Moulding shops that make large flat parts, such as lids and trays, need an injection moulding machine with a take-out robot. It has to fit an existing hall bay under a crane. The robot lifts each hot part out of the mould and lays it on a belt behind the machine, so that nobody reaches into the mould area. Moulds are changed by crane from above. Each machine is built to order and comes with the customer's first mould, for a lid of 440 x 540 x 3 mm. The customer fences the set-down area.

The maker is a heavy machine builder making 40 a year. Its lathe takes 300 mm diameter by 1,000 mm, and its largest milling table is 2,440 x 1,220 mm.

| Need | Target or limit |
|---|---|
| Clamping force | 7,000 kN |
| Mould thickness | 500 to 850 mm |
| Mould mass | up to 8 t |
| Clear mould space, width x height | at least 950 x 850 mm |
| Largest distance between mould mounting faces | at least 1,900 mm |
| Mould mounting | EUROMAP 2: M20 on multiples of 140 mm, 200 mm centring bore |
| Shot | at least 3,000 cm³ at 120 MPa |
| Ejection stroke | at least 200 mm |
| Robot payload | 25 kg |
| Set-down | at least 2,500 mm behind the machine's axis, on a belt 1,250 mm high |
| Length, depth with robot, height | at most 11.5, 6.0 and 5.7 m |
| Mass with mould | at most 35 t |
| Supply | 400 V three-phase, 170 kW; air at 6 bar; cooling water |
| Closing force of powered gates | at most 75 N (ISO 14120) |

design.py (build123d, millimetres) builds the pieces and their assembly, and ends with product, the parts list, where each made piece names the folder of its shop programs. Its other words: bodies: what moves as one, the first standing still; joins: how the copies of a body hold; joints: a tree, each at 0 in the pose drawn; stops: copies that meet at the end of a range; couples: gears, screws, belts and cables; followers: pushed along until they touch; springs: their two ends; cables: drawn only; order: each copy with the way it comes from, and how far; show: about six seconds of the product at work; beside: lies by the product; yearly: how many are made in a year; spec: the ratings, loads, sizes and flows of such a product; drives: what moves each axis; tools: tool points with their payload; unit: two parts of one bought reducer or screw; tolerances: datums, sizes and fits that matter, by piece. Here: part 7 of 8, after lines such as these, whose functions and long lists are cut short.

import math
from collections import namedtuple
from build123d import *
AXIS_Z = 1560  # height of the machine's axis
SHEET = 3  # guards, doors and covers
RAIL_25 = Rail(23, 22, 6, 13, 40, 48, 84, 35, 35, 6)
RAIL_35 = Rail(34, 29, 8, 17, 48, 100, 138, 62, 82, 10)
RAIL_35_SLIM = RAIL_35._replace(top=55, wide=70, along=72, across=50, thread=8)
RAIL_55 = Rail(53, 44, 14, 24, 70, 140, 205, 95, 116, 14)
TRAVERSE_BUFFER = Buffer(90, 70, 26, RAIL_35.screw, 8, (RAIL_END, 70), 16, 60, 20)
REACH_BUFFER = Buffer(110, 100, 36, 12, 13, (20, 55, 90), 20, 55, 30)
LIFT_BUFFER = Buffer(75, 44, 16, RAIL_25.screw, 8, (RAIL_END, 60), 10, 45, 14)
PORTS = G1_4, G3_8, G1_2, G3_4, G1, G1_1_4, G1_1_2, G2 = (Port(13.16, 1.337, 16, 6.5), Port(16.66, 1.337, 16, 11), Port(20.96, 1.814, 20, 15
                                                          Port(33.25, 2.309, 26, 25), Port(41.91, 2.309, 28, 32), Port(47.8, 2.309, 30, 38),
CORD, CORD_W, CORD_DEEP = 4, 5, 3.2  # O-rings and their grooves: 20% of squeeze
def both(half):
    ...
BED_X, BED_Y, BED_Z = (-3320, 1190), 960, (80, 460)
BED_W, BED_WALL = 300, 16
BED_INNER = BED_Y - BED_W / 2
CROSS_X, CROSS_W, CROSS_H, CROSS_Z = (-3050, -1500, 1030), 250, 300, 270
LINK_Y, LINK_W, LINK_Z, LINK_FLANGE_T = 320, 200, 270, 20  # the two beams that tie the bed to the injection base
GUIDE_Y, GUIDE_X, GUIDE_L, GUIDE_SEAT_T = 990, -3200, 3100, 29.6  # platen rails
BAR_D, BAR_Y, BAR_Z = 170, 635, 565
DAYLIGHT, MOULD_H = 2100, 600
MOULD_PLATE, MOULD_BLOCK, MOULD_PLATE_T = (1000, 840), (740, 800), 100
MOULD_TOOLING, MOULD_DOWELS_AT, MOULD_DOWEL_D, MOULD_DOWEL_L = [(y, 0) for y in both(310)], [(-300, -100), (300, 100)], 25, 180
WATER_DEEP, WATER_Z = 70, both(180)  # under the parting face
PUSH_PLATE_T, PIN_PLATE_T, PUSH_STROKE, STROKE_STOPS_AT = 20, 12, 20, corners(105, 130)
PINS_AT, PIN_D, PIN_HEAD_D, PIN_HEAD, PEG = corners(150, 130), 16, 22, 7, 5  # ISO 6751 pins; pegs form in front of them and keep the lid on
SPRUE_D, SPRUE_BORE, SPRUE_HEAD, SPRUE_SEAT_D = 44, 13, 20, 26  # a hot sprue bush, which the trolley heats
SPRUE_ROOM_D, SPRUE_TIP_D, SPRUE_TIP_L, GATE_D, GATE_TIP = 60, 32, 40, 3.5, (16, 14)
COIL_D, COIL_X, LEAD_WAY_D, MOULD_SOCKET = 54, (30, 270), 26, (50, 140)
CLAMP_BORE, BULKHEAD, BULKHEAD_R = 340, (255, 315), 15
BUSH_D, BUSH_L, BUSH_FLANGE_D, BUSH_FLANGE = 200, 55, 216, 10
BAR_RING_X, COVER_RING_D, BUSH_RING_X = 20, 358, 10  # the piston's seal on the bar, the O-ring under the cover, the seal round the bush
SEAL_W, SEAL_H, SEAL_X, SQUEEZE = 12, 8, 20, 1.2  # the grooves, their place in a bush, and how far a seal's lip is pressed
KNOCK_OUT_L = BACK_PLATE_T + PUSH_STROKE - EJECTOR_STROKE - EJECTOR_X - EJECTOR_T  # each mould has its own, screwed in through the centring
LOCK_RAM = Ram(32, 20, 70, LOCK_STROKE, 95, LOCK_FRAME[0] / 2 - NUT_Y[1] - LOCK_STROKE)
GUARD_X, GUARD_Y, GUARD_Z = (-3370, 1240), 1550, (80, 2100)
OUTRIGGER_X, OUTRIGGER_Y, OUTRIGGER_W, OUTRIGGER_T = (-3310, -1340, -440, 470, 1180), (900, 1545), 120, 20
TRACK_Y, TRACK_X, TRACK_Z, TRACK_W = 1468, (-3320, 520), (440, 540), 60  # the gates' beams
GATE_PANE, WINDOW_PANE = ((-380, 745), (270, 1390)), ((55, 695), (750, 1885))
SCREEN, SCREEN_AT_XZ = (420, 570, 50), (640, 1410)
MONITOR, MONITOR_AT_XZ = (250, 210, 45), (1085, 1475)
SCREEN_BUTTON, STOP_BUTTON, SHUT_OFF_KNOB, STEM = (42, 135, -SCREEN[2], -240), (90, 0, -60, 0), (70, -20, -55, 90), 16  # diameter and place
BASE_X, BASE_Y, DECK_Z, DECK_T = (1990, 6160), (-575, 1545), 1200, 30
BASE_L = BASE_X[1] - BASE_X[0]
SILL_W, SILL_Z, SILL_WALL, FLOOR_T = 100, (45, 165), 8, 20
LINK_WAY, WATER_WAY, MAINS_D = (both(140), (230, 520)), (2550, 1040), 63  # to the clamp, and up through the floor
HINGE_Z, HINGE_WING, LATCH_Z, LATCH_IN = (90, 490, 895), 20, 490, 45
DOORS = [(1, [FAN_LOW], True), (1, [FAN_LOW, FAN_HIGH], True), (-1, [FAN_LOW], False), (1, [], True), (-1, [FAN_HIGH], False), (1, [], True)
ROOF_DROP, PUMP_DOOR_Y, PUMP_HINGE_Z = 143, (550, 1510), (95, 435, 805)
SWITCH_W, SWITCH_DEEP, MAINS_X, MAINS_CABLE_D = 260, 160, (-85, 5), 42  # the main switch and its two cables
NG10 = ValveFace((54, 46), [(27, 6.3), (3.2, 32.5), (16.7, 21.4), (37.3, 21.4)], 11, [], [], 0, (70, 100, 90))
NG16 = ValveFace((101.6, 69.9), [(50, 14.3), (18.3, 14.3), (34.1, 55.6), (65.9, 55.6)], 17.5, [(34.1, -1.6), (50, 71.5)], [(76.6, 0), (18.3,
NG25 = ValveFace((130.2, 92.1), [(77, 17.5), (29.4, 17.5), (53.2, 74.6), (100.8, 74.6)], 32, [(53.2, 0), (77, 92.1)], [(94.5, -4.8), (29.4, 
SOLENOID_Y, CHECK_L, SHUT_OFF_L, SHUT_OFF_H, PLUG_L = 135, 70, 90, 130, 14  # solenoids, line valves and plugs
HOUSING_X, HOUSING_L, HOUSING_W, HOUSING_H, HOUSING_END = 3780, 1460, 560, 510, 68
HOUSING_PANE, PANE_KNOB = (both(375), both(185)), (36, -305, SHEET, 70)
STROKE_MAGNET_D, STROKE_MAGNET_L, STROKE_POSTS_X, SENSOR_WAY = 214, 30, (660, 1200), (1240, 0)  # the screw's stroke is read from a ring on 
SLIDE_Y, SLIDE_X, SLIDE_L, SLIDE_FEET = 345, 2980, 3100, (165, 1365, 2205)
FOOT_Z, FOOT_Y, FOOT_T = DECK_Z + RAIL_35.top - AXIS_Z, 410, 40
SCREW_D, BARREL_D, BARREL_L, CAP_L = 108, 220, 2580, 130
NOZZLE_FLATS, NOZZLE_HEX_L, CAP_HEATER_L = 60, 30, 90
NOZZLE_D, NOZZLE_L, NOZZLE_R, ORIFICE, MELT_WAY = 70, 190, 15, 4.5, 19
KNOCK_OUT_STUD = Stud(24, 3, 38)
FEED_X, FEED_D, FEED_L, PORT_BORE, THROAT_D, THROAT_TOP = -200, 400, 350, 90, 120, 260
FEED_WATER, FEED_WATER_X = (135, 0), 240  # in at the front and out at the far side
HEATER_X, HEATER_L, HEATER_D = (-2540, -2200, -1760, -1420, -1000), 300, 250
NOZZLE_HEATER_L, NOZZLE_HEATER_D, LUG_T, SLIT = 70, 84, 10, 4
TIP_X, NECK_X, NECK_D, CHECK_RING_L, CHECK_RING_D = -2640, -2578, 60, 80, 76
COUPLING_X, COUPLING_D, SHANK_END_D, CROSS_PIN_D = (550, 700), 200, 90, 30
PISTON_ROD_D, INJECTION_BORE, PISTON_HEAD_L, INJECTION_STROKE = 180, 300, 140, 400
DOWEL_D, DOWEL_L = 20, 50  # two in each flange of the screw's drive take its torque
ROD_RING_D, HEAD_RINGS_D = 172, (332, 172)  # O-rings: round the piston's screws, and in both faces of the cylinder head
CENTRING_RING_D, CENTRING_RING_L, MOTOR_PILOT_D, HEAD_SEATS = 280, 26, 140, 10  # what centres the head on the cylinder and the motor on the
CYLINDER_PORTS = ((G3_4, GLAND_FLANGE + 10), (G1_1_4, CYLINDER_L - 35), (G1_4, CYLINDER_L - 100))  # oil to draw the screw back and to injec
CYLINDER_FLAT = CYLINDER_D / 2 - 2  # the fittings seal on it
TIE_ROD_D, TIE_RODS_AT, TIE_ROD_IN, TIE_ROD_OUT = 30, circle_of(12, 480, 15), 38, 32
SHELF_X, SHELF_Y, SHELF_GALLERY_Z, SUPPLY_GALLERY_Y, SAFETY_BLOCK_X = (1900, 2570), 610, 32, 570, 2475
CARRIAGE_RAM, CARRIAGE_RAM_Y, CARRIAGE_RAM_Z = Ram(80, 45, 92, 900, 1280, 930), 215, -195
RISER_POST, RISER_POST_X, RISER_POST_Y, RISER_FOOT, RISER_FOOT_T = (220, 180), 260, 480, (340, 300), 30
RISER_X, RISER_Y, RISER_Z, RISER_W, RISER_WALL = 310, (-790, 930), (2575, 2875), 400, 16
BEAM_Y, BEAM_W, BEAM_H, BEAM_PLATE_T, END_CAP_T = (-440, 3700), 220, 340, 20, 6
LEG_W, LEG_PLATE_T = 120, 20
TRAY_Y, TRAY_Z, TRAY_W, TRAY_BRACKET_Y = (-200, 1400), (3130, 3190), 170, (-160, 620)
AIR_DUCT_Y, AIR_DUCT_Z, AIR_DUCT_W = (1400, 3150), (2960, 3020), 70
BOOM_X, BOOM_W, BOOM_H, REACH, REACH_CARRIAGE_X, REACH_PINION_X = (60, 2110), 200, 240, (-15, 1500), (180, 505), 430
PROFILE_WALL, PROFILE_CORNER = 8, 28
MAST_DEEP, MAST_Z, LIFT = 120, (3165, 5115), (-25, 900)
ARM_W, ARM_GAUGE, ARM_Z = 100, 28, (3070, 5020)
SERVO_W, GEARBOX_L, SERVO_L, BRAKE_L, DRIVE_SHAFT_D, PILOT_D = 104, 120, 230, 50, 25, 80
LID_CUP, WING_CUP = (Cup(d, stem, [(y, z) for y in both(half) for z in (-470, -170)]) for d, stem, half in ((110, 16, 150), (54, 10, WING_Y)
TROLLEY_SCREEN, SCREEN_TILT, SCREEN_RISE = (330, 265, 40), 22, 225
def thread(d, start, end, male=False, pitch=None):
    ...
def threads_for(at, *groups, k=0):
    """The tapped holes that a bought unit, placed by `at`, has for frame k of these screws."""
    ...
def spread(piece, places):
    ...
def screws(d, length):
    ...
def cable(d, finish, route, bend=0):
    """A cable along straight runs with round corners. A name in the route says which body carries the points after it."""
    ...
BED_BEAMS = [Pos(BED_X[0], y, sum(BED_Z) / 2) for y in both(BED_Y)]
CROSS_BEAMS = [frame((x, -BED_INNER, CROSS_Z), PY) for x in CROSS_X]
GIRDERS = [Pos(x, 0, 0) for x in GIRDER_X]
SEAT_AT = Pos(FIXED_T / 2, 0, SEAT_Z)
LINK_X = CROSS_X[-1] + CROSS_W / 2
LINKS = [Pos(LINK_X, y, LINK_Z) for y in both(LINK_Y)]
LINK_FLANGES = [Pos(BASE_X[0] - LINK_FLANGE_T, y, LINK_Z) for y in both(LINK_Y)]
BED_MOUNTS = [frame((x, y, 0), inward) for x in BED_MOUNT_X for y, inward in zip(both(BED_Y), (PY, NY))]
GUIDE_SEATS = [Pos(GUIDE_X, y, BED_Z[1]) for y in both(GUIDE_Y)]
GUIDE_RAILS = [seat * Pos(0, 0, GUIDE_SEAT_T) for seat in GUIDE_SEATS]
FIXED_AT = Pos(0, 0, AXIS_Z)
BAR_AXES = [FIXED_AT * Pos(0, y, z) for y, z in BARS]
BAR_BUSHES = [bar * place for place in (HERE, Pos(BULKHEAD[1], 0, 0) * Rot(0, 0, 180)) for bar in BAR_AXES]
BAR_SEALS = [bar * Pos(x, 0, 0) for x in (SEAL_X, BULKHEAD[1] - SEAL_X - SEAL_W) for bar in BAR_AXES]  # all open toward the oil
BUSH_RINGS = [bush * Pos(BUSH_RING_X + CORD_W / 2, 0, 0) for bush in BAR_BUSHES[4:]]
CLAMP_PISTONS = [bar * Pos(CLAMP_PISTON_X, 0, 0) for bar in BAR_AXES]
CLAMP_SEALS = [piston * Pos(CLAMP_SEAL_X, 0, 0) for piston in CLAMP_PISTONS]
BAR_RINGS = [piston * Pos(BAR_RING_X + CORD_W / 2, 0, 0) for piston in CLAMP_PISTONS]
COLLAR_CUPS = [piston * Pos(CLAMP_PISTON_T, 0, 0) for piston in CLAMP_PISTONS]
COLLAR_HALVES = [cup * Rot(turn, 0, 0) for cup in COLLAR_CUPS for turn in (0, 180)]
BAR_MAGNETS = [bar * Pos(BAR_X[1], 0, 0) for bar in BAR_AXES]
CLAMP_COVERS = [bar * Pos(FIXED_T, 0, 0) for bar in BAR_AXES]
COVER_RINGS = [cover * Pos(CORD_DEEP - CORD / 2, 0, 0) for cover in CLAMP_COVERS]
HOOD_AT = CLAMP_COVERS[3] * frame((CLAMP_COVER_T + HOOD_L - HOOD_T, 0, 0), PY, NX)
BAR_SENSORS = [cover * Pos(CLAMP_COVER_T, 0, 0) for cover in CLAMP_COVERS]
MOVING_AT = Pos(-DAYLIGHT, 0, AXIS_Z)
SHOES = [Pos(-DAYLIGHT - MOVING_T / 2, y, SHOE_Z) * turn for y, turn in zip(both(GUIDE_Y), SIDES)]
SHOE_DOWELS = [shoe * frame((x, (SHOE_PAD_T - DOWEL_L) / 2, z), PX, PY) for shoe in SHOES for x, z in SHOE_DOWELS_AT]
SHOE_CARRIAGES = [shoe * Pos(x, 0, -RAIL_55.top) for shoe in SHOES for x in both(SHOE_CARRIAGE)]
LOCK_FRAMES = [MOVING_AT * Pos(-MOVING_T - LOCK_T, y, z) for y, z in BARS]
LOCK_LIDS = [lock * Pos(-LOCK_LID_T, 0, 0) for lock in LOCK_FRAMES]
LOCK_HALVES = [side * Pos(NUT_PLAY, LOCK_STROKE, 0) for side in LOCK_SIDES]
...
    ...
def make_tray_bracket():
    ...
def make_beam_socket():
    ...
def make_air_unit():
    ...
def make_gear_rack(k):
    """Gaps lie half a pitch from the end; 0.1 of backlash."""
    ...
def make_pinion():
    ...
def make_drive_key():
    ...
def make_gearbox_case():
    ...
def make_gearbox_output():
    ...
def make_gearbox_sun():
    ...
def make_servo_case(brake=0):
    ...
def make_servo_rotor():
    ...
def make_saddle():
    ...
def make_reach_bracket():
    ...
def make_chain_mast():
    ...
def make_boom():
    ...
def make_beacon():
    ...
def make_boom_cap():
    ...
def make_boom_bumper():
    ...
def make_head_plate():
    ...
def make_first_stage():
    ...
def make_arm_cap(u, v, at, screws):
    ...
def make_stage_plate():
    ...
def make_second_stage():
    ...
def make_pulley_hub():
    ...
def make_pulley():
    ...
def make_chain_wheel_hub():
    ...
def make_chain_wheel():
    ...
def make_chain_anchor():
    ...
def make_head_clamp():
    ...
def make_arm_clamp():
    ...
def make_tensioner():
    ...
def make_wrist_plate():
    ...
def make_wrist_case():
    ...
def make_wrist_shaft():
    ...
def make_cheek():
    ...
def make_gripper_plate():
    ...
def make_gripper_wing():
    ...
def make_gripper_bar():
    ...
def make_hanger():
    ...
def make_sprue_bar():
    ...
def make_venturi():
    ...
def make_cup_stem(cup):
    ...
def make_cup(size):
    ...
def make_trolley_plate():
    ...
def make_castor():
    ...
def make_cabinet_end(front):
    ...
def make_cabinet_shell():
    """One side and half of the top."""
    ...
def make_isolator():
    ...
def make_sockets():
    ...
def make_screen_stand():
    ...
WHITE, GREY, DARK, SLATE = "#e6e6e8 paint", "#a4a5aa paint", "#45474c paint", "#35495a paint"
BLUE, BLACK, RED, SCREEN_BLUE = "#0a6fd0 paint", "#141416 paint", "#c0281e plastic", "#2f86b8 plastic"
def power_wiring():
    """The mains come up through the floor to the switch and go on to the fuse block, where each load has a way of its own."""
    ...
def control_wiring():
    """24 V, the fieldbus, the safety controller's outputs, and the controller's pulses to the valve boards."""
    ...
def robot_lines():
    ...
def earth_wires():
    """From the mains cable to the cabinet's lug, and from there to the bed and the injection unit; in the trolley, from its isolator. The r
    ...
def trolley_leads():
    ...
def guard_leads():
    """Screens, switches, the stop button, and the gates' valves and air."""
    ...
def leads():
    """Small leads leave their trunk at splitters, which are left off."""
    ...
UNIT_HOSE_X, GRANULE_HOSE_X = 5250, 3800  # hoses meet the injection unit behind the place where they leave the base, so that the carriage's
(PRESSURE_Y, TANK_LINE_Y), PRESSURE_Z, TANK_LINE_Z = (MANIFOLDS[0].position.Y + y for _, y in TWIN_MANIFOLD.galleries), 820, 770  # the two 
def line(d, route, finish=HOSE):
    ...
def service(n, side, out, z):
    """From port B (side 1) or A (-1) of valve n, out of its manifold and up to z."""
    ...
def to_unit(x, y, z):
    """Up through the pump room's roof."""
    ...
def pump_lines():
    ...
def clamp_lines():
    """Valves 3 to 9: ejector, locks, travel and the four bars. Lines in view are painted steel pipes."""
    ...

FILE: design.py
def unit_lines():
    """Valves 1 and 2 for screw motor and carriage; pressure and tank for the injection valve and the accumulators."""
    beside = lambda z, x, y: [(5400, 560, z), (5600, 350, z), (x, 350, z), (x, y, z)]
    gallery_z, under = AXIS_Z + FOOT_Z + SHELF_GALLERY_Z, AXIS_Z + CARRIAGE_RAM_Z - CARRIAGE_RAM.outside / 2
    inlet, outlet = ((HOUSING_X + x, SUPPLY_GALLERY_Y, gallery_z) for x in (SHELF_X[0] - CHECK_L, SHELF_X[1]))
    lines = [line(40, [(3800, 910, PRESSURE_Z), (3900, 880, 900), *to_unit(4720, 880, 900), (5400, 560, 1690), (5500, 660, 1690), (5500, *inlet[1:]), inlet]),
             line(40, [(2200, 1000, TANK_LINE_Z), (2450, TANK_LINE_Y, TANK_LINE_Z), (4000, TANK_LINE_Y, TANK_LINE_Z), *to_unit(4770, 880, 850), *beside(1740, 6370, 110)]),
             line(32, ["unit", outlet, (6400, *outlet[1:]), (6400, 300, gallery_z), (6372, 300, 1690), (6372, 110, 1690)], WHITE),
             line(14, ["unit", (6220, 560, 1440), (6220, 630, 1440), (6220, 630, 1740), (6220, 350, 1740)], WHITE)]
    for k, (size, x) in enumerate(CYLINDER_PORTS[:2]):
        x, z = HOUSING_X + HOUSING_L + x, 1795 - 45 * k
        lines.append(line(size.way + 3, ["unit", (x, CYLINDER_FLAT, AXIS_Z), (x, 305, AXIS_Z), (x, 305, z), (6290, 305, z), (6290, 110, z)], WHITE))
    for k, (side, x) in enumerate(((1, HOUSING_X - 50), (-1, HOUSING_X - CARRIAGE_RAM.body + 60))):
        z = 950 + 50 * k
        lines += [line(40, [*service(0, side, 130 - 25 * k, z), *to_unit(4820 + 50 * k, 880, z), *beside(1520 + 80 * k, 6330, 150)]),
                  line(14, [*service(1, side, 85, z + 90), *to_unit(4700 + 25 * k, 800, z + 90), *((UNIT_HOSE_X - 20 * k, y, 1275) for y in (680 - 20 * k, 500 + 20 * k)),
                            (3620 - 25 * k, 500 + 20 * k, 1275), (3620 - 25 * k, 120, 1275), (x, 120, 1275)]),
                  line(14, ["unit", (x, -CARRIAGE_RAM_Y, under), *((x, y, 1275) for y in both(CARRIAGE_RAM_Y)), (x, CARRIAGE_RAM_Y, under)])]
    return lines


def water_lines():
    """From the plant, behind the machine: oil cooler, feed block and both halves of the mould."""
    (x, y), (v, w), front = WATER_WAY, FEED_WATER, HOUSING_X - FEED_L
    w, deep, side = AXIS_Z + w, MOULD_H / 2 - WATER_DEEP, MOULD_BLOCK[0] / 2
    feed = [[(front - 120, 545, 1298), (front - 120, v, 1298), (front - 120, v, w), (front, v, w)], [(front + FEED_WATER_X, 565, 1298), (front + FEED_WATER_X, 565, w), (front + FEED_WATER_X, FEED_D / 2, w)]]
    lines = []
    for k, (s, z) in enumerate(zip((-1, 1), WATER_Z)):
        end, out, z = COOLER_AT.position.X + s * 445, 1320 + 40 * k, AXIS_Z + z
        lines += [line(32, [(end, 1185, 315), (end, y, 315), (x + s * 20, y, 315), (x + s * 20, y, 18), (x + s * 20, 1800, 18)]),
                  line(14, [(x + s * 200, y, 315), (x + s * 200, y, 1090 + 20 * k), *to_unit(4780 + 25 * k, 800, 1090 + 20 * k),
                            *((UNIT_HOSE_X + 100 - 20 * k, u, 1298) for u in (720 - 20 * k, feed[k][0][1])), *feed[k]]),
                  line(28, [(40 * k - deep, 1800, 16), (40 * k - deep, out, 16), (-deep, out, z), (-deep, side, z)]),
                  line(28, [(40 * k - 1100, 1800, 16), (40 * k - 1100, out, 16), (40 * k - 1100, out, 900), "platen", (deep - DAYLIGHT, out, z), (deep - DAYLIGHT, side, z)])]
    for body, at in (("frame", -deep), ("platen", deep - DAYLIGHT)):
        low, high = (AXIS_Z + z for z in WATER_Z)
        lines.append(line(28, [body, (at, -side, low), (at, -side - 100, low), (at, -side - 100, high), (at, -side, high)]))
    return lines


def cables():
    granules = cable(50, "#b9b6b0 plastic", ["unit", (3840, 250, 2350), (4130, 250, 2300), (4480, 330, 1860), (4700, 520, 1500), "frame", *((GRANULE_HOSE_X, y, z) for y, z in ((1100, 1300), (1700, 1300), (1800, 25)))], 400)
    return [*robot_lines(), *power_wiring(), *control_wiring(), *guard_leads(), *leads(), *earth_wires(), *trolley_leads(), *pump_lines(), *clamp_lines(), *unit_lines(), *water_lines(), granules]


if __name__ == "__main__":
    assembly = Compound(children=[
        *spread(make_bed_beam(), BED_BEAMS),  # Bed beam
        *spread(make_section(CROSS_W, CROSS_H, 12, 2 * BED_INNER), CROSS_BEAMS[:-1]),  # Cross beam
        CROSS_BEAMS[-1] * make_valve_beam(),  # Valve beam-1
        *spread(make_girder(), GIRDERS),  # Platen girder
        SEAT_AT * make_platen_seat(),  # Platen seat-1
        *spread(make_section(LINK_W, LINK_W, 8, BASE_X[0] - LINK_FLANGE_T - LINK_X), LINKS),  # Link beam
        *spread(make_link_flange(), LINK_FLANGES),  # Link flange
        *spread(make_guide_seat(), GUIDE_SEATS),  # Guide seat
        *spread(make_rail_shoulder(), GUIDE_SEATS),  # Rail shoulder
        *spread(make_outrigger(), OUTRIGGERS),  # Outrigger
        *spread(make_section(TRACK_W, TRACK_W, 4, TRACK_Z[0] - GUARD_Z[0]), TRACK_POSTS),  # Track post
        *spread(make_gate_track(), TRACKS),  # Gate track
        *spread(make_guard_post(), GUARD_POSTS),  # Guard post
        *spread(make_mount(270, 200, BED_Z[0], BED_WALL), BED_MOUNTS),  # Bed mount
        *spread(make_foot(), GUARD_FEET),  # Guard foot
        *spread(make_rail(RAIL_55, GUIDE_L), GUIDE_RAILS),  # Platen rail
        *spread(make_carriage(RAIL_55), SHOE_CARRIAGES),  # Platen carriage
        FIXED_AT * make_fixed_platen(),  # Fixed platen-1
        *spread(make_bar_bush(), BAR_BUSHES),  # Bar bush
        *spread(make_seal(BAR_D - 2 * SQUEEZE, BAR_D + 2 * SEAL_H), BAR_SEALS),  # Bar seal
        *spread(make_static_seal(BUSH_D), BUSH_RINGS),  # Bush seal
        *spread(make_tie_bar(), BAR_AXES),  # Tie bar
        *spread(make_collar_half(), COLLAR_HALVES),  # Collar half
        *spread(make_collar_cup(), COLLAR_CUPS),  # Collar cup
        *spread(make_clamp_piston(), CLAMP_PISTONS),  # Clamp piston
        *spread(make_ring(CLAMP_BORE - 2 * SEAL_H, CLAMP_BORE + 2 * SQUEEZE, SEAL_W), CLAMP_SEALS),  # Clamp piston seal
        *spread(make_static_seal(BAR_D + 4 * CORD_DEEP - 2 * CORD), BAR_RINGS),  # Piston bore seal
        *spread(make_clamp_cover(), CLAMP_COVERS),  # Clamp cover
        *spread(make_o_ring(COVER_RING_D), COVER_RINGS),  # Cover O-ring
        *spread(make_bar_magnet(), BAR_MAGNETS),  # Bar magnet
        *spread(make_bar_sensor(), BAR_SENSORS),  # Bar transducer
        HOOD_AT * make_transducer_hood(),  # Transducer hood-1
        *spread(make_body_bracket(), BODY_BRACKETS),  # Body bracket
        *spread(make_travel_cylinder(), TRAVEL_CYLINDERS),  # Travel cylinder
        *spread(make_travel_rod(), TRAVEL_CYLINDERS),  # Travel rod
        MOVING_AT * make_moving_platen(),  # Moving platen-1
        *spread(make_guide_shoe(), SHOES),  # Guide shoe
        *spread(make_rod_bracket(), ROD_BRACKETS),  # Rod bracket
        *spread(make_lock_frame(), LOCK_FRAMES),  # Lock frame
        *spread(make_lock_lid(), LOCK_LIDS),  # Lock lid
        *spread(make_lock_half(), LOCK_HALVES),  # Lock half
        *spread(make_lock_cylinder(), LOCK_RAMS),  # Lock cylinder
        *spread(make_lock_rod(), LOCK_RAMS),  # Lock rod
        YOKE_AT * make_ejector_yoke(),  # Ejector yoke-1
        EJECTOR_AT * make_ejector_plate(),  # Ejector plate-1
        *spread(make_ejector_bush(), EJECTOR_BUSHES),  # Ejector bush
        *spread(make_ejector_guide(), GUIDE_RODS),  # Ejector guide
        KNOCK_OUT_AT * make_knock_out_rod(),  # Knock-out rod-1
        *spread(make_ejector_cylinder(), EJECTOR_CYLINDERS),  # Ejector cylinder
        *spread(make_ejector_piston(), EJECTOR_CYLINDERS),  # Ejector piston
        MOVING_AT * make_lock_hood(),  # Lock hood-1
        *spread(make_lock_cheek(), LOCK_CHEEKS),  # Lock cheek
        MOULD_HALVES[0] * make_sprue_plate(),  # Sprue plate-1
        MOULD_HALVES[1] * make_ejector_side_plate(),  # Ejector side plate-1
        MOULD_BLOCKS[0] * make_sprue_block(),  # Sprue block-1
        MOULD_BLOCKS[1] * make_cavity_block(),  # Cavity block-1
        *spread(make_leader_pin(), LEADER_PINS),  # Leader pin
        SPRUE_AT * make_sprue_bush(),  # Sprue bush-1
        SPRUE_AT * Pos(COIL_X[0], 0, 0) * make_ring(SPRUE_D - 0.08, COIL_D, COIL_X[1] - COIL_X[0]),  # Sprue heater-1
        FIXED_AT * Pos(-MOULD_H / 2, 0, 0) * make_gate_tip(),  # Gate tip-1
        MOULD_SOCKET_AT * make_mould_socket(),  # Mould socket-1
        SPACER_AT * make_mould_spacer(),  # Mould spacer-1
        LOCATING_RING_AT * make_locating_ring(),  # Locating ring-1
        *spread(make_dowel(MOULD_DOWEL_D, MOULD_DOWEL_L), MOULD_DOWELS),  # Mould dowel
        SPACER_AT * make_push_plate(),  # Push plate-1
        PIN_PLATE_AT * make_pin_plate(),  # Pin plate-1
        *spread(make_ejector_pin(), EJECTOR_PINS),  # Ejector pin
        *spread(make_stroke_stop(), STROKE_STOPS),  # Stroke stop
        *spread(make_return_spring(), RETURN_SPRINGS),  # Return spring
        CORNER_PANELS[0] * make_corner_panel(),  # Blue panel-1
        CORNER_PANELS[1] * make_corner_panel(),  # Corner panel-1
        *spread(make_window_panel(), WINDOW_PANELS),  # Window panel
        *spread(make_sill_panel(), SILL_PANELS),  # Sill panel
        CONTROL_PANELS[0] * make_control_panel(),  # Control panel-1
        CONTROL_PANELS[1] * make_rear_panel(),  # Rear panel-1
        *spread(make_end_panel(), END_PANELS),  # End panel
        KICK_AT * make_kick_panel(),  # Kick panel-1
        NEAR_END_AT * make_near_end_panel(),  # Near end panel-1
        END_POST_AT * make_end_post(),  # End post-1
        *spread(make_guard_hinge(), GUARD_HINGES),  # Guard hinge
        *spread(make_guard_switch(), GUARD_SWITCHES),  # Guard switch
        PARTITION_AT * make_partition(-1),  # Near partition-1
        PARTITION_AT * make_partition(1),  # Far partition-1
        FAR_END_AT * make_far_end_panel(),  # Far end panel-1
        FAR_END_AT * make_hatch(),  # Hatch-1
        FENCE_AT * make_fence(),  # Fence-1
        FENCE_SHOE_AT * make_fence_shoe(),  # Fence shoe-1
        *spread(make_gusset(), GUSSETS),  # Gusset
        HOSE_BRACKET_AT * make_hose_bracket(),  # Hose bracket-1
        *spread(make_pane(WINDOW_PANE, WINDOW_PANELS[0], WINDOW_SCREWS), WINDOW_PANELS),  # Window pane
        *spread(make_gate(), GATES),  # Gate
        *spread(make_gate_foot(), GATE_FEET),  # Gate foot
        *spread(make_gate_stile(), GATE_STILES),  # Gate stile
        *spread(make_pane(GATE_PANE, GATES[0], GATE_PANE_SCREWS), GATES),  # Gate pane
        *spread(make_gate_edge(), GATE_EDGES),  # Gate edge
        *spread(make_gate_crown(), GATE_CROWNS),  # Gate crown
        *spread(make_rail(RAIL_25, GATE_RAIL_L), GATE_RAILS),  # Gate rail
        *spread(make_carriage(RAIL_25), GATE_CARRIAGES),  # Gate carriage
        *spread(make_rail_stop(), GATE_STOPS),  # Rail stop
        *spread(make_gate_switch(), GATE_SWITCHES),  # Gate switch
        *spread(make_gate_cylinder(), GATE_RAMS),  # Gate cylinder
        *spread(make_gate_slider(), GATE_SLIDERS),  # Gate slider
        *spread(make_gate_driver(), GATES),  # Gate driver
        *spread(make_gate_fork(), GATE_FORKS),  # Gate fork
        SCREEN_AT * make_screen_case(SCREEN, SCREEN_AT, SCREEN_SCREWS, SCREEN_BUTTON),  # Screen-1
        SCREEN_AT * make_screen_glass(SCREEN, 85),  # Screen glass-1
        SCREEN_AT * make_stop_button(*SCREEN_BUTTON),  # Screen stop button-1
        MONITOR_AT * make_screen_case(MONITOR, MONITOR_AT, MONITOR_SCREWS),  # Monitor-1
        MONITOR_AT * make_screen_glass(MONITOR, 28),  # Monitor glass-1
        STOP_BOX_AT * make_stop_box(),  # Stop box-1
        STOP_BOX_AT * make_stop_button(*STOP_BUTTON),  # Stop button-1
        *spread(make_section(SILL_W, SILL_Z[1] - SILL_Z[0], SILL_WALL, BASE_L), SILLS),  # Base sill
        *spread(make_cross_sill(), CROSS_SILLS),  # Cross sill
        FLOOR_AT * make_floor(),  # Base floor-1
        DECK_AT * make_deck(),  # Deck-1
        TANK_WALLS[1] * make_tank_wall(),  # Tank wall-1
        TANK_WALLS[0] * make_cabinet_wall(),  # Cabinet wall-1
        ENTRY_AT * make_entry_plate(),  # Entry plate-1
        LINK_WALL_AT * make_link_wall(),  # Link wall-1
        LINK_WALL_AT * make_edge_grommet(),  # Edge grommet-1
        *spread(make_cable_gland(), MAINS_GLANDS),  # Mains gland
        BREATHER_AT * make_breather(),  # Breather-1
        *spread(make_earth_lug(), EARTH_LUGS),  # Earth lug
        BULKHEAD_AT * make_tank_bulkhead(),  # Tank bulkhead-1
        MANHOLE_WALL_AT * make_manhole_wall(),  # Manhole wall-1
        *spread(make_post(HINGE_Z), DOOR_POSTS),  # Door post
        *spread(make_post(PUMP_HINGE_Z), PUMP_POSTS),  # Pump room post
        FRONT_AT * make_base_front(),  # Base front-1
        EYE_AT * make_lifting_eye(),  # Lifting eye-1
        *spread(make_mount(160, 115, SILL_Z[0], SILL_WALL), BASE_MOUNTS),  # Base mount
        CABINET_DOORS[0] * make_door(*DOORS[0]),  # Control door-1
        CABINET_DOORS[1] * make_door(*DOORS[1]),  # Drive door-1
        CABINET_DOORS[2] * make_door(*DOORS[2]),  # Heater door-1
        *spread(make_door(*DOORS[3]), CABINET_DOORS[3::2]),  # Plain door
        CABINET_DOORS[4] * make_door(*DOORS[4]),  # Inverter door-1
        PUMP_DOOR_AT * make_pump_door(),  # Pump room door-1

        *spread(make_hinge(), HINGES),  # Hinge
        *spread(make_latch(), LATCHES),  # Latch
        *spread(make_nut(20, 30, 10), LATCH_NUTS),  # Latch nut
        *spread(make_tongue(), LATCHES),  # Latch tongue
        *spread(make_catch(), CATCHES),  # Door catch
        *spread(make_fan_frame(), FANS),  # Filter fan
        *spread(make_fan_louvre(), FANS),  # Fan louvre
        *spread(make_back_panel(), BACK_PANELS),  # Back panel
        *spread(make_back_post(), BACK_POSTS),  # Back post
        SIDE_PANEL_AT * make_side_panel(),  # Side panel-1
        ROOF_AT * make_roof(),  # Pump room roof-1
        MANHOLE_AT * make_manhole_gasket(),  # Manhole gasket-1
        MANHOLE_AT * make_manhole_cover(),  # Manhole cover-1
        GAUGE_AT * make_oil_gauge(),  # Oil gauge-1
        *spread(make_mounting_plate(), RACKS),  # Mounting plate
        CONTROLLER_AT * make_module(140, 180),  # Controller-1
        SAFETY_AT * make_module(90, 130),  # Safety controller-1
        SUPPLY_AT * make_module(110, 150),  # Power supply-1
        *spread(make_module(100, 230), SERVO_DRIVES),  # Servo drive
        *spread(make_module(120, 150), HEATER_RELAYS),  # Heater relay
        INVERTER_AT * make_module(440, 240),  # Pump inverter-1
        MAIN_SWITCH_AT * make_module(SWITCH_W, SWITCH_DEEP),  # Main switch-1
        MAIN_SWITCH_AT * make_switch_handle(),  # Main switch handle-1
        FUSES_AT * make_module(140, 160),  # Fuse block-1
        CONTACTOR_AT * make_module(130, 170),  # Contactor-1
        STARTER_AT * make_module(90, 170),  # Booster starter-1
        *spread(make_valve_board(), BOARDS),  # Valve board
        *spread(make_standoff(), STANDOFFS),  # Standoff
        PUMP_AT * make_pump_set(520, 30, PUMP_AT, PUMP_SCREWS),  # Main pump-1
        BOOSTER_AT * make_pump_set(240, 15, BOOSTER_AT, BOOSTER_SCREWS),  # Booster pump-1
        COOLER_AT * make_cooler(),  # Oil cooler-1
        FILTER_AT * make_filter(),  # Oil filter-1
        *spread(make_manifold(0), MANIFOLDS[:2]),  # Manifold
        *spread(make_valve(NG16, VALVES[0], *VALVE_SCREWS), VALVES[:4]),  # Valve
        MANIFOLDS[2] * make_manifold(2),  # Travel manifold-1
        VALVES[4] * make_valve(NG25, VALVES[4], TRAVEL_VALVE_SCREWS),  # Travel valve-1
        SHUT_OFF_AT * make_fitting(G1_1_2, SHUT_OFF_L, coil=SHUT_OFF_H),  # Shut-off valve-1
        MANIFOLDS[3] * make_manifold(3),  # Bar manifold-1
        *spread(make_valve(NG10, VALVES[5], BAR_VALVE_SCREWS), VALVES[5:]),  # Clamp valve
        BAR_CHECK_AT * make_fitting(G3_4, CHECK_L),  # Clamp check valve-1
        *spread(make_rail(RAIL_35, SLIDE_L), SLIDES),  # Slide rail
        *spread(make_carriage(RAIL_35), SLIDE_CARRIAGES),  # Slide carriage
        UNIT_AT * make_housing(),  # Injection housing-1
        *spread(make_housing_pane(), HOUSING_PANES),  # Housing pane
        *spread(make_stop_button(*PANE_KNOB), HOUSING_PANES),  # Pane knob
        *spread(make_nut(STEM, 24, 8), PANE_KNOB_NUTS),  # Pane knob nut
        UNIT_AT * make_cable_tray(),  # Cable tray-1
        UNIT_AT * make_stroke_sensor(),  # Screw transducer-1
        BARREL_AT * make_barrel(),  # Barrel-1
        CAP_AT * make_end_cap(),  # End cap-1
        NOZZLE_AT * make_nozzle(),  # Nozzle-1
        FEED_AT * make_feed_block(),  # Feed block-1
        HEAT_SHIELD_AT * make_heat_shield(),  # Heat shield-1
        THROAT_AT * make_feed_throat(),  # Feed throat-1
        LOADERS_AT * make_dosing_unit(),  # Dosing unit-1
        LOADERS_AT * make_dosing_motor(),  # Dosing motor-1
        LOADERS_AT * make_main_loader(),  # Main loader-1
        LOADERS_AT * make_side_loader(),  # Side loader-1
        *spread(make_loader_head(), LOADER_HEADS),  # Loader head
        *spread(make_heater(BARREL_D, HEATER_D, HEATER_L, HEATERS[0], HEATER_SCREWS), HEATERS),  # Heater band
        CAP_HEATER_AT * make_heater(BARREL_D, HEATER_D, CAP_HEATER_L, CAP_HEATER_AT, CAP_HEATER_SCREWS),  # Cap heater-1
        NOZZLE_HEATER_AT * make_heater(NOZZLE_D, NOZZLE_HEATER_D, NOZZLE_HEATER_L, NOZZLE_HEATER_AT, NOZZLE_HEATER_SCREWS),  # Nozzle heater-1
        *spread(make_collar(), COLLARS),  # Cover collar
        *spread(make_set_screw(), COLLAR_SET_SCREWS),  # Set screw
        UNIT_AT * make_barrel_cover(),  # Barrel cover-1
        UNIT_AT * make_front_cover(),  # Front cover-1
        SIDE_COVER_AT * make_side_cover(),  # Side cover-1
        TIP_AT * make_screw_tip(),  # Screw tip-1
        CHECK_RING_AT * make_ring(CHECK_RING_D, SCREW_D - 0.2, CHECK_RING_L),  # Check ring-1
        SCREW_SECTIONS[0] * make_screw_section(0),  # Metering flights-1
        SCREW_SECTIONS[1] * make_screw_section(1),  # Compression flights-1
        SCREW_SECTIONS[2] * make_screw_section(2),  # Transition flights-1
        SCREW_SECTIONS[3] * make_screw_section(3),  # Feed flights-1
        SHANK_AT * make_screw_shank(),  # Screw shank-1
        COUPLING_AT * make_coupling(),  # Coupling-1
        CROSS_PIN_AT * make_dowel(CROSS_PIN_D, COUPLING_D - 20),  # Cross pin-1
        *spread(make_dowel(DOWEL_D, DOWEL_L), DOWELS + SHOE_DOWELS),  # Dowel
        PISTON_AT * make_piston_rod(),  # Piston rod-1
        PISTON_AT * Pos(10, 0, 0) * make_ring(PISTON_ROD_D - 0.08, STROKE_MAGNET_D, STROKE_MAGNET_L),  # Screw magnet-1
        PISTON_HEAD_AT * make_injection_piston(),  # Injection piston-1
        ROD_RING_AT * make_o_ring(ROD_RING_D),  # Rod O-ring-1
        PISTON_SEAL_AT * make_seal(INJECTION_BORE - 2 * SEAL_H, INJECTION_BORE + 2 * SQUEEZE),  # Injection piston seal-1
        GLAND_AT * make_gland(),  # Gland-1
        GLAND_SEAL_AT * make_seal(PISTON_ROD_D - 2 * SQUEEZE, PISTON_ROD_D + 2 * SEAL_H),  # Gland seal-1
        GLAND_RING_AT * make_static_seal(INJECTION_BORE),  # Gland outer seal-1
        HEX_BUSH_AT * make_hex_bush(),  # Hexagon bush-1
        HEX_SHAFT_AT * make_hex_shaft(),  # Hexagon shaft-1
        CYLINDER_AT * make_injection_cylinder(),  # Injection cylinder-1
        HEAD_AT * Pos(HEAD_SEATS - CENTRING_RING_L, 0, 0) * make_centring_ring(),  # Centring ring-1
        PRESSURE_SENSOR_AT * make_fitting(G1_4, 60, way=False),  # Pressure sensor-1
        HEAD_AT * make_cylinder_head(),  # Cylinder head-1
        HEAD_RINGS[0] * make_o_ring(HEAD_RINGS_D[0]),  # Cylinder O-ring-1
        HEAD_RINGS[1] * make_o_ring(HEAD_RINGS_D[1]),  # Motor O-ring-1
        *spread(make_head_foot(), HEAD_FEET),  # Head foot
        SHELF_AT * make_accumulator_shelf(),  # Accumulator shelf-1
        *spread(make_fitting(G1_1_4, PLUG_L, way=False), SHELF_PLUGS),  # Gallery plug
        SHELF_CHECK_AT * make_fitting(G1_1_4, CHECK_L),  # Accumulator check valve-1
        *spread(make_tie_rod(), TIE_RODS),  # Tie rod
        *spread(make_nut(TIE_ROD_D, 46, 25.6), TIE_ROD_NUTS),  # Tie rod nut
        *spread(make_accumulator(), ACCUMULATORS),  # Accumulator
        SAFETY_BLOCK_AT * make_safety_block(),  # Safety block-1
        SAFETY_BLOCK_AT * make_stop_button(*SHUT_OFF_KNOB),  # Safety block knob-1
        MOTOR_AT * make_motor_case(),  # Screw motor-1
        MOTOR_AT * make_motor_rotor(),  # Screw motor shaft-1
        MOTOR_AT * make_tail_valve(),  # Tail valve-1
        MOTOR_AT * make_pipe(),  # Motor pipe-1
        TERMINAL_BOX_AT * make_terminal_box(),  # Terminal box-1
        TERMINAL_BOX_AT * make_terminal_plug(),  # Terminal plug-1
        *spread(make_carriage_cylinder(), CARRIAGE_CYLINDERS),  # Carriage cylinder
        *spread(make_carriage_rod(), CARRIAGE_RODS),  # Carriage rod
        *spread(make_purge_side(), PURGE_SIDES),  # Purge guard side
        *spread(make_pane(PURGE_PANE, PURGE_SIDES[0], PURGE_PANE_SCREWS), PURGE_SIDES),  # Purge guard pane
        PURGE_END_AT * make_purge_end(),  # Purge guard end-1
        PURGE_TOP_AT * make_purge_top(),  # Purge guard top-1
        *spread(make_riser_foot(), RISER_FEET),  # Riser foot
        *spread(make_upright(*RISER_POST, 10, RISER_POST_H), RISER_POSTS),  # Riser post
        *spread(make_riser_gusset(), RISER_GUSSETS),  # Riser gusset
        RISER_AT * make_riser(),  # Riser beam-1
        *spread(make_sheet(RISER_W, RISER_Z[1] - RISER_Z[0], END_CAP_T, 2 * RISER_WALL), RISER_CAPS),  # Riser cap
        *spread(make_pad(), PADS),  # Beam pad
        BEAM_AT * make_traverse_beam(),  # Traverse beam-1
        BEAM_PLATE_AT * make_beam_plate(),  # Beam plate-1
        *spread(make_beam_cap(), BEAM_CAPS),  # Beam cap
        BUMPER_AT * make_bumper(),  # Beam bumper-1
        LEG_AT * make_upright(LEG_W, LEG_W, 6, RISER_Z[1] - 2 * LEG_PLATE_T),  # Leg-1
        LEG_FOOT_AT * make_leg_foot(),  # Leg foot-1
        LEG_CAP_AT * make_leg_cap(),  # Leg cap-1
        TRAY_AT * make_channel(TRAY_Y, TRAY_Z, TRAY_W, TRAY_SCREWS),  # Chain tray-1
        *spread(make_tray_bracket(), TRAY_BRACKETS),  # Tray bracket
        TRAY_AT * make_channel(AIR_DUCT_Y, AIR_DUCT_Z, AIR_DUCT_W, AIR_DUCT_SCREWS),  # Hose duct-1
        BEAM_SOCKET_AT * make_beam_socket(),  # Beam socket-1
        AIR_UNIT_AT * make_air_unit(),  # Air unit-1
        GEAR_RACKS[0] * make_gear_rack(0),  # Traverse rack-1
        GEAR_RACKS[1] * make_gear_rack(1),  # Reach rack-1
        GEAR_RACKS[2] * make_gear_rack(2),  # Lift rack-1
        *spread(make_pinion(), DRIVES),  # Pinion
        *spread(make_drive_key(), DRIVE_KEYS),  # Drive key
        *spread(make_gearbox_case(), GEARBOXES[:2]),  # Gearbox
        *spread(make_gearbox_output(), GEARBOXES[:2]),  # Gearbox output
        *spread(make_gearbox_sun(), GEARBOXES[:2]),  # Gearbox sun
        GEARBOXES[2] * make_gearbox_case(),  # Lift gearbox-1
        GEARBOXES[2] * make_gearbox_output(),  # Lift gearbox output-1
        GEARBOXES[2] * make_gearbox_sun(),  # Lift gearbox sun-1
        *spread(make_servo_case(), SERVOS[:2]),  # Servo
        *spread(make_servo_rotor(), SERVOS[:2]),  # Servo rotor
        SERVOS[2] * make_servo_case(BRAKE_L),  # Brake servo-1
        SERVOS[2] * make_servo_rotor(),  # Brake servo rotor-1
        *spread(make_rail(RAIL_35_SLIM, TRAVERSE_RAIL_L, TRAVERSE_BUFFER), TRAVERSE_RAILS),  # Traverse rail
        *spread(make_carriage(RAIL_35_SLIM), TRAVERSE_CARRIAGES),  # Traverse carriage
        *spread(make_buffer(TRAVERSE_BUFFER), TRAVERSE_BUFFERS),  # Traverse buffer
        *spread(make_buffer(REACH_BUFFER), REACH_BUFFERS),  # Reach buffer
        *spread(make_buffer(LIFT_BUFFER), sum(LIFT_BUFFERS, [])),  # Lift buffer
        *spread(make_rail(RAIL_25, REACH_RAIL_L), REACH_RAILS),  # Reach rail
        *spread(make_carriage(RAIL_25), REACH_CARRIAGES),  # Reach carriage
        *spread(make_rail(RAIL_25, LIFT_RAIL_L, LIFT_BUFFER), LIFT_RAILS),  # Lift rail
        *spread(make_carriage(RAIL_25), LIFT_CARRIAGES),  # Lift carriage
        *spread(make_rail(RAIL_25, ARM_RAIL_L, LIFT_BUFFER), ARM_RAILS),  # Arm rail
        *spread(make_carriage(RAIL_25), ARM_CARRIAGES),  # Arm carriage
        SADDLE_AT * make_saddle(),  # Saddle-1
        REACH_DRIVE * make_reach_bracket(),  # Reach bracket-1
        CHAIN_MAST_AT * make_chain_mast(),  # Chain mast-1
        BOOM_AT * make_boom(),  # Boom-1
        BOOM_CAP_AT * make_boom_cap(),  # Boom cap-1
        BEACON_AT * make_beacon(),  # Beacon-1
        BOOM_BUMPER_AT * make_boom_bumper(),  # Boom bumper-1
        HEAD_PLATE_AT * make_head_plate(),  # Head plate-1
        MAST_AT * make_first_stage(),  # First stage-1
        MAST_CAP_AT * make_arm_cap(MAST_DEEP, BOOM_W, MAST_CAP_AT, MAST_CAP_SCREWS),  # First stage cap-1
        STAGE_PLATE_AT * make_stage_plate(),  # Stage plate-1
        ARM_AT * make_second_stage(),  # Second stage-1
        ARM_CAP_AT * make_arm_cap(ARM_W, ARM_W, ARM_CAP_AT, ARM_CAP_SCREWS),  # Second stage cap-1
        *spread(make_grommet(SHEET), TROLLEY_GROMMETS + PARTITION_GROMMETS),  # Grommet
        *spread(make_grommet(PROFILE_WALL), ARM_GROMMETS),  # Arm grommet
        *spread(make_pulley_hub(), PULLEYS),  # Pulley hub
        *spread(make_pulley(), PULLEYS),  # Pulley
        CHAIN_WHEEL_AT * make_chain_wheel_hub(),  # Chain wheel hub-1
        CHAIN_WHEEL_AT * make_chain_wheel(),  # Chain wheel-1
        *spread(make_chain_anchor(), CHAIN_ANCHORS),  # Chain anchor
        HEAD_CLAMP_AT * make_head_clamp(),  # Head clamp-1
        ARM_CLAMP_AT * make_arm_clamp(),  # Arm clamp-1
        *spread(make_tensioner(), TENSIONERS),  # Belt tensioner
        WRIST_PLATE_AT * make_wrist_plate(),  # Wrist plate-1
        WRIST_AT * make_wrist_case(),  # Wrist-1
        WRIST_AT * make_wrist_shaft(),  # Wrist shaft-1
        *spread(make_cheek(), CHEEKS),  # Wrist cheek
        GRIPPER_AT * make_gripper_plate(),  # Gripper plate-1
        *spread(make_gripper_wing(), GRIPPER_WINGS),  # Gripper wing
        *spread(make_gripper_bar(), GRIPPER_BARS),  # Gripper bar
        SPRUE_BAR_AT * make_hanger(),  # Gripper hanger-1
        SPRUE_BAR_AT * make_sprue_bar(),  # Gripper bottom bar-1
        *spread(make_venturi(), VENTURIS),  # Vacuum generator

        *spread(make_cup_stem(LID_CUP), SUCTION_CUPS),  # Cup stem
        *spread(make_cup(LID_CUP), SUCTION_CUPS),  # Suction cup
        *spread(make_cup_stem(WING_CUP), WING_CUPS),  # Wing cup stem
        *spread(make_cup(WING_CUP), WING_CUPS),  # Wing cup
        TROLLEY_AT * make_trolley_plate(),  # Trolley plate-1
        *spread(make_castor(), CASTORS),  # Castor
        CABINET_ENDS[0] * make_cabinet_end(True),  # Trolley front-1
        CABINET_ENDS[1] * make_cabinet_end(False),  # Trolley back-1
        *spread(make_cabinet_shell(), CABINET_SHELLS),  # Trolley shell
        ISOLATOR_AT * make_isolator(),  # Isolator-1
        SOCKETS_AT * make_sockets(),  # Heater sockets-1
        STAND_AT * make_screen_stand(),  # Screen stand-1
        TROLLEY_SCREEN_AT * make_screen_case(TROLLEY_SCREEN, TROLLEY_SCREEN_AT, TROLLEY_SCREEN_SCREWS),  # Trolley screen-1
        TROLLEY_SCREEN_AT * make_screen_glass(TROLLEY_SCREEN, 28),  # Trolley screen glass-1
        *screws(3, 6),  # Screw M3x6
        *screws(4, 10),  # Screw M4x10
        *screws(4, 16),  # Screw M4x16
        *screws(5, 8),  # Screw M5x8
        *screws(5, 10),  # Screw M5x10
        *screws(5, 20),  # Screw M5x20
        *screws(5, 35),  # Screw M5x35
        *screws(5, 55),  # Screw M5x55
        *screws(6, 6),  # Screw M6x6
        *screws(6, 10),  # Screw M6x10
        *screws(6, 12),  # Screw M6x12
        *screws(6, 16),  # Screw M6x16
        *screws(6, 20),  # Screw M6x20
        *screws(6, 25),  # Screw M6x25
        *screws(6, 30),  # Screw M6x30
        *screws(6, 40),  # Screw M6x40
        *screws(6, 55),  # Screw M6x55
        *screws(8, 12),  # Screw M8x12
        *screws(8, 16),  # Screw M8x16
        *screws(8, 20),  # Screw M8x20
        *screws(8, 25),  # Screw M8x25
        *screws(8, 30),  # Screw M8x30
        *screws(8, 35),  # Screw M8x35
        *screws(8, 40),  # Screw M8x40
        *screws(8, 45),  # Screw M8x45
        *screws(8, 55),  # Screw M8x55
        *screws(8, 65),  # Screw M8x65
        *screws(8, 110),  # Screw M8x110
        *screws(10, 30),  # Screw M10x30
        *screws(10, 45),  # Screw M10x45
        *screws(10, 50),  # Screw M10x50
        *screws(10, 60),  # Screw M10x60
        *screws(12, 30),  # Screw M12x30
        *screws(12, 50),  # Screw M12x50
        *screws(12, 60),  # Screw M12x60
        *screws(12, 70),  # Screw M12x70
        *screws(12, 90),  # Screw M12x90
        *screws(12, 110),  # Screw M12x110
        *screws(12, 140),  # Screw M12x140
        *screws(12, 220),  # Screw M12x220
        *screws(14, 45),  # Screw M14x45
        *screws(14, 60),  # Screw M14x60
        *screws(16, 45),  # Screw M16x45
        *screws(16, 55),  # Screw M16x55
        *screws(16, 65),  # Screw M16x65
        *screws(16, 75),  # Screw M16x75
        *screws(16, 120),  # Screw M16x120
        *screws(16, 150),  # Screw M16x150
        *screws(16, 160),  # Screw M16x160
        *screws(16, 180),  # Screw M16x180
        *screws(20, 55),  # Screw M20x55
        *screws(20, 70),  # Screw M20x70
        *screws(20, 80),  # Screw M20x80
        *screws(20, 90),  # Screw M20x90
        *screws(20, 130),  # Screw M20x130
        *screws(20, 170),  # Screw M20x170
        *screws(24, 100),  # Screw M24x100
        *screws(24, 120),  # Screw M24x120
        *screws(24, 180),  # Screw M24x180
    ])

product = {
    "name": "Two-platen injection moulding machine with take-out robot",
    "yearly": 40,
    "pieces": {
        "Bed beam": {"folder": "bed_beam", "material": "structural steel S355", "finish": GREY},
        "Cross beam": {"folder": "cross_beam", "material": "structural steel S355", "finish": GREY},
        "Valve beam": {"folder": "valve_beam", "material": "structural steel S355", "finish": GREY},
        "Platen girder": {"folder": "platen_girder", "material": "structural steel S355", "finish": GREY},
        "Platen seat": {"folder": "platen_seat", "material": "structural steel S355", "finish": GREY},
        "Link beam": {"folder": "link_beam", "material": "structural steel S355", "finish": GREY},
        "Link flange": {"folder": "link_flange", "material": "structural steel S355", "finish": GREY},
        "Guide seat": {"folder": "guide_seat", "material": "structural steel S355", "finish": GREY},
        "Rail shoulder": {"folder": "rail_shoulder", "material": "structural steel S355", "finish": GREY},
        "Outrigger": {"folder": "outrigger", "material": "mild steel S235", "finish": GREY},
        "Track post": {"folder": "track_post", "material": "mild steel S235", "finish": GREY},
        "Gate track": {"folder": "gate_track", "material": "mild steel S235", "finish": GREY},
        "Guard post": {"folder": "guard_post", "material": "structural steel S355", "finish": GREY},
        "Bed mount": {"bought": "wedge levelling mount 270 x 200, 80 high +10 -10, stud M20, 100 kN", "finish": DARK, "material": "cast iron", "grams": 20000, "threads": [thread(20, (0, 0, BED_Z[0]), (0, 0, BED_Z[0] + BED_WALL), True)]},
        "Guard foot": {"bought": "levelling foot 100, M16, with lock nut", "finish": DARK, "material": "steel", "grams": 700, "threads": [thread(16, (0, 0, GUARD_Z[0] - OUTRIGGER_T), (0, 0, GUARD_Z[0]), True)]},
        "Platen rail": {"bought": "roller profile rail and carriage 55, flanged, 165 kN", "finish": "ground steel", "material": "bearing steel", "grams": round(14 * GUIDE_L)},
        "Platen carriage": {"bought": "roller profile rail and carriage 55, flanged, 165 kN", "finish": "steel", "material": "bearing steel", "grams": 6500, "threads": carriage_threads(RAIL_55)},
        "Fixed platen": {"folder": "fixed_platen", "material": "ductile iron", "finish": WHITE},
        "Bar bush": {"folder": "bar_bush", "material": "phosphor bronze", "finish": "bronze"},
        "Bar seal": {"bought": "rod seal 170 x 186 x 12, NBR and fabric", "finish": "black rubber", "material": "rubber NBR", "grams": 60},
        "Bush seal": {"bought": "static profile seal for a 200 bore, groove 193.6 x 5, NBR 90", "finish": "black rubber", "material": "rubber NBR", "grams": 12},
        "Tie bar": {"folder": "tie_bar", "material": "alloy steel 42CrMo4", "finish": "chrome"},
        "Collar half": {"folder": "collar_half", "material": "alloy steel 42CrMo4", "finish": "blackened steel"},
        "Collar cup": {"folder": "collar_cup", "material": "steel C45", "finish": "steel"},
        "Clamp piston": {"folder": "clamp_piston", "material": "steel C45", "finish": "steel"},
        "Clamp piston seal": {"bought": "double-acting piston seal 340 x 324 x 12, PTFE on an NBR ring", "finish": "black rubber", "material": "rubber NBR", "grams": 110},
        "Piston bore seal": {"bought": "static profile seal for a 170 rod, groove 176.4 x 5, NBR 90", "finish": "black rubber", "material": "rubber NBR", "grams": 10},
        "Clamp cover": {"folder": "clamp_cover", "material": "structural steel S355", "finish": WHITE},
        "Cover O-ring": {"bought": "O-ring 350 x 4, NBR 90", "finish": "black rubber", "material": "rubber NBR", "grams": 18},
        "Bar magnet": {"bought": "ring position magnet 33 x 13.5 x 8", "finish": "black plastic", "material": "ferrite", "grams": 14},
        "Bar transducer": {"bought": "magnetostrictive stroke transducer 75 mm, 24 V, sealed M20 flange", "finish": "aluminium", "material": "aluminium", "grams": 500, "threads": [thread(20, (0, 0, 0), (-20, 0, 0), True)]},
        "Transducer hood": {"folder": "transducer_hood", "material": "aluminium 1050-H14", "finish": WHITE},
        "Body bracket": {"folder": "body_bracket", "material": "structural steel S355", "finish": WHITE},
        "Travel cylinder": {"bought": "hydraulic cylinder 125/90 x 1650 with end cushions and stroke transducer, 210 bar", "finish": WHITE, "material": "steel", "grams": 105000},
        "Travel rod": {"bought": "hydraulic cylinder 125/90 x 1650 with end cushions and stroke transducer, 210 bar", "finish": "chrome", "material": "steel", "grams": 105000, "threads": threads_for(TRAVEL_CYLINDERS[0], TRAVEL_TIP_SCREWS)},
        "Moving platen": {"folder": "moving_platen", "material": "ductile iron", "finish": WHITE},
        "Guide shoe": {"folder": "guide_shoe", "material": "ductile iron", "finish": WHITE},
        "Rod bracket": {"folder": "rod_bracket", "material": "structural steel S355", "finish": WHITE},
        "Lock frame": {"folder": "lock_frame", "material": "structural steel S355", "finish": WHITE},
        "Lock lid": {"folder": "lock_lid", "material": "structural steel S355", "finish": WHITE},
        "Lock half": {"folder": "lock_half", "material": "alloy steel 42CrMo4", "finish": "blackened steel"},
        "Lock cylinder": {"bought": "hydraulic block cylinder 32/20 x 40 with end switches and a rod coupling that floats 1 mm each way, 250 bar", "finish": "blackened steel", "material": "steel", "grams": 2900},
        "Lock rod": {"bought": "hydraulic block cylinder 32/20 x 40 with end switches and a rod coupling that floats 1 mm each way, 250 bar", "finish": "chrome", "material": "steel", "grams": 420, "threads": [thread(12, (LOCK_RAM.body + LOCK_RAM.out, 0, 0), (LOCK_RAM.body + LOCK_RAM.out + 18, 0, 0), True)]},
        "Ejector yoke": {"folder": "ejector_yoke", "material": "structural steel S355", "finish": WHITE},
        "Ejector plate": {"folder": "ejector_plate", "material": "structural steel S355", "finish": "blackened steel"},
        "Ejector bush": {"folder": "ejector_bush", "material": "phosphor bronze", "finish": "bronze"},
        "Ejector guide": {"folder": "ejector_guide", "material": "hardened shaft steel", "finish": "ground steel"},
        "Knock-out rod": {"folder": "knock_out_rod", "material": "alloy steel 42CrMo4", "finish": "blackened steel", "threads": [stud_thread(KNOCK_OUT_STUD, KNOCK_OUT_L)]},
        "Ejector cylinder": {"bought": "hydraulic cylinder 63/40 x 250 with stroke transducer, 210 bar", "finish": "blackened steel", "material": "steel", "grams": 9500, "threads": threads_for(EJECTOR_CYLINDERS[0], EJECTOR_RAM_SCREWS)},
        "Ejector piston": {"bought": "hydraulic cylinder 63/40 x 250 with stroke transducer, 210 bar", "finish": "chrome", "material": "steel", "grams": 3200, "threads": threads_for(EJECTOR_CYLINDERS[0], EJECTOR_TIP_SCREWS)},
        "Lock hood": {"folder": "lock_hood", "material": "steel DC01", "finish": WHITE},
        "Lock cheek": {"folder": "lock_cheek", "material": "steel DC01", "finish": WHITE},
        "Sprue plate": {"folder": "sprue_plate", "material": "steel C45", "finish": "blackened steel"},
        "Ejector side plate": {"folder": "ejector_side_plate", "material": "steel C45", "finish": "blackened steel"},
        "Sprue block": {"folder": "sprue_block", "material": "alloy steel 42CrMo4", "finish": "steel"},
        "Cavity block": {"folder": "cavity_block", "material": "alloy steel 42CrMo4", "finish": "steel"},
        "Leader pin": {"folder": "leader_pin", "material": "alloy steel 42CrMo4", "finish": "steel"},
        "Sprue bush": {"folder": "sprue_bush", "material": "alloy steel 42CrMo4", "finish": "steel"},
        "Sprue heater": {"bought": "push-on coil heater 44 x 240, wound undersize, two zones with thermocouples, 230 V 1.6 kW", "finish": "stainless steel", "material": "stainless steel", "grams": 1100},
        "Gate tip": {"bought": "hot-runner tip M16 x 1.5 with a pin gate of 3.5", "finish": "brass", "material": "brass", "grams": 15, "threads": [thread(GATE_TIP[0], (0, 0, 0), (GATE_TIP[1], 0, 0), True, 1.5)]},
        "Mould socket": {"bought": "hot-runner junction box with sockets for power and thermocouples, 230 V 16 A", "finish": "aluminium", "material": "aluminium", "grams": 500},
        "Mould spacer": {"folder": "mould_spacer", "material": "steel C45", "finish": "blackened steel"},
        "Locating ring": {"folder": "locating_ring", "material": "steel C45", "finish": "blackened steel"},
        "Mould dowel": {"bought": "dowel pin 25 m6 x 180, hardened", "finish": "ground steel", "material": "steel", "grams": 690},
        "Push plate": {"folder": "push_plate", "material": "steel C45", "finish": "blackened steel"},
        "Pin plate": {"folder": "pin_plate", "material": "steel C45", "finish": "blackened steel"},
        "Ejector pin": {"bought": "nitrided ejector pin 16 x 250 to ISO 6751, cut to length", "finish": "ground steel", "material": "tool steel", "grams": 360},
        "Stroke stop": {"bought": "hexagon spacer stud M16, 41 long", "finish": "blackened steel", "material": "steel", "grams": 260, "threads": [thread(16, (0, 0, 0), (0, 0, 2 - PUSH_PLATE_T - PIN_HEAD - PIN_PLATE_T), True)]},
        "Return spring": {"folder": "return_spring", "material": "spring steel", "finish": "steel"},
        "Blue panel": {"folder": "corner_panel", "material": "steel DC01", "finish": BLUE},
        "Corner panel": {"folder": "corner_panel", "material": "steel DC01", "finish": WHITE},
        "Window panel": {"folder": "window_panel", "material": "steel DC01", "finish": WHITE},
        "Sill panel": {"folder": "sill_panel", "material": "steel DC01", "finish": WHITE},
        "Control panel": {"folder": "control_panel", "material": "steel DC01", "finish": WHITE},
        "Rear panel": {"folder": "rear_panel", "material": "steel DC01", "finish": WHITE},
        "End panel": {"folder": "end_panel", "material": "steel DC01", "finish": WHITE},
        "Kick panel": {"folder": "kick_panel", "material": "steel DC01", "finish": WHITE},
        "Near end panel": {"folder": "near_end_panel", "material": "steel DC01", "finish": WHITE},
        "End post": {"folder": "end_post", "material": "mild steel S235", "finish": WHITE},
        "Guard hinge": {"bought": "screw-on hinge 50 x 60", "finish": BLACK, "material": "zinc", "grams": 130},
        "Guard switch": {"bought": "inductive safety switch, two channels, 24 V", "finish": "#c0281e plastic", "material": "PA6-GF30", "grams": 120},
        "Near partition": {"folder": "near_partition", "material": "steel DC01", "finish": WHITE},
        "Far partition": {"folder": "far_partition", "material": "steel DC01", "finish": WHITE},
        "Far end panel": {"folder": "far_end_panel", "material": "steel DC01", "finish": WHITE},
        "Hatch": {"folder": "hatch", "material": "steel DC01", "finish": WHITE},
        "Fence": {"folder": "fence", "material": "steel DC01", "finish": WHITE},
        "Fence shoe": {"folder": "fence_shoe", "material": "mild steel S235", "finish": GREY},
        "Gusset": {"folder": "gusset", "material": "steel DC01", "finish": WHITE},
        "Hose bracket": {"folder": "hose_bracket", "material": "steel DC01", "finish": WHITE},
        "Window pane": {"folder": "window_pane", "material": "PC", "finish": "clear"},
        "Gate": {"folder": "gate", "material": "steel DC01", "finish": WHITE},
        "Gate foot": {"folder": "gate_foot", "material": "mild steel S235", "finish": WHITE},
        "Gate stile": {"folder": "gate_stile", "material": "mild steel S235", "finish": WHITE},
        "Gate pane": {"folder": "gate_pane", "material": "PC", "finish": "clear"},
        "Gate edge": {"folder": "gate_edge", "material": "aluminium 6061-T6", "finish": BLACK},
        "Gate crown": {"folder": "gate_crown", "material": "mild steel S235", "finish": BLACK},
        "Gate rail": {"bought": "profile rail and carriage 25, standard, 26.5 kN", "finish": "ground steel", "material": "bearing steel", "grams": round(3.2 * GATE_RAIL_L)},
        "Gate carriage": {"bought": "profile rail and carriage 25, standard, 26.5 kN", "finish": "steel", "material": "bearing steel", "grams": 510, "threads": carriage_threads(RAIL_25)},
        "Rail stop": {"bought": "end stop for profile rail 25, acetal", "finish": "black plastic", "material": "acetal (POM)", "grams": 40},
        "Gate switch": {"bought": "coded safety switch, two channels, 24 V", "finish": "#c0281e plastic", "material": "PA6-GF30", "grams": 150},
        "Gate cylinder": {"bought": "rodless air cylinder 16 x 1500 with 24 V valve, throttles and regulator at 3.7 bar", "finish": "aluminium", "material": "aluminium", "grams": 3200},
        "Gate slider": {"bought": "rodless air cylinder 16 x 1500 with 24 V valve, throttles and regulator at 3.7 bar", "finish": "aluminium", "material": "aluminium", "grams": 350, "threads": threads_for(GATE_SLIDERS[0], SLIDER_SCREWS)},
        "Gate driver": {"folder": "gate_driver", "material": "mild steel S235", "finish": WHITE},
        "Gate fork": {"folder": "gate_fork", "material": "acetal (POM)", "finish": "white plastic"},
        "Screen": {"bought": "operator panel, 19 inch touch screen with keys and stop button, 24 V 40 W", "finish": "aluminium", "material": "aluminium", "grams": 8000, "threads": [*threads_for(SCREEN_AT, SCREEN_SCREWS), stem_thread(SCREEN_BUTTON)]},
        "Screen glass": {"bought": "operator panel, 19 inch touch screen with keys and stop button, 24 V 40 W", "finish": SCREEN_BLUE, "material": "glass", "grams": 900},
        "Screen stop button": {"bought": "operator panel, 19 inch touch screen with keys and stop button, 24 V 40 W", "finish": RED, "material": "PA6", "grams": 40, "threads": [stem_thread(SCREEN_BUTTON, True)]},
        "Monitor": {"bought": "process monitor, 10 inch touch screen, 24 V 15 W", "finish": DARK, "material": "aluminium", "grams": 1800, "threads": threads_for(MONITOR_AT, MONITOR_SCREWS)},
        "Monitor glass": {"bought": "process monitor, 10 inch touch screen, 24 V 15 W", "finish": SCREEN_BLUE, "material": "glass", "grams": 200},
        "Stop box": {"bought": "emergency stop station, two channels", "finish": GREY, "material": "PC", "grams": 250, "threads": [*threads_for(STOP_BOX_AT, STOP_BOX_SCREWS), stem_thread(STOP_BUTTON)]},
        "Stop button": {"bought": "emergency stop station, two channels", "finish": RED, "material": "PA6", "grams": 80, "threads": [stem_thread(STOP_BUTTON, True)]},
        "Base sill": {"folder": "base_sill", "material": "mild steel S235", "finish": WHITE},
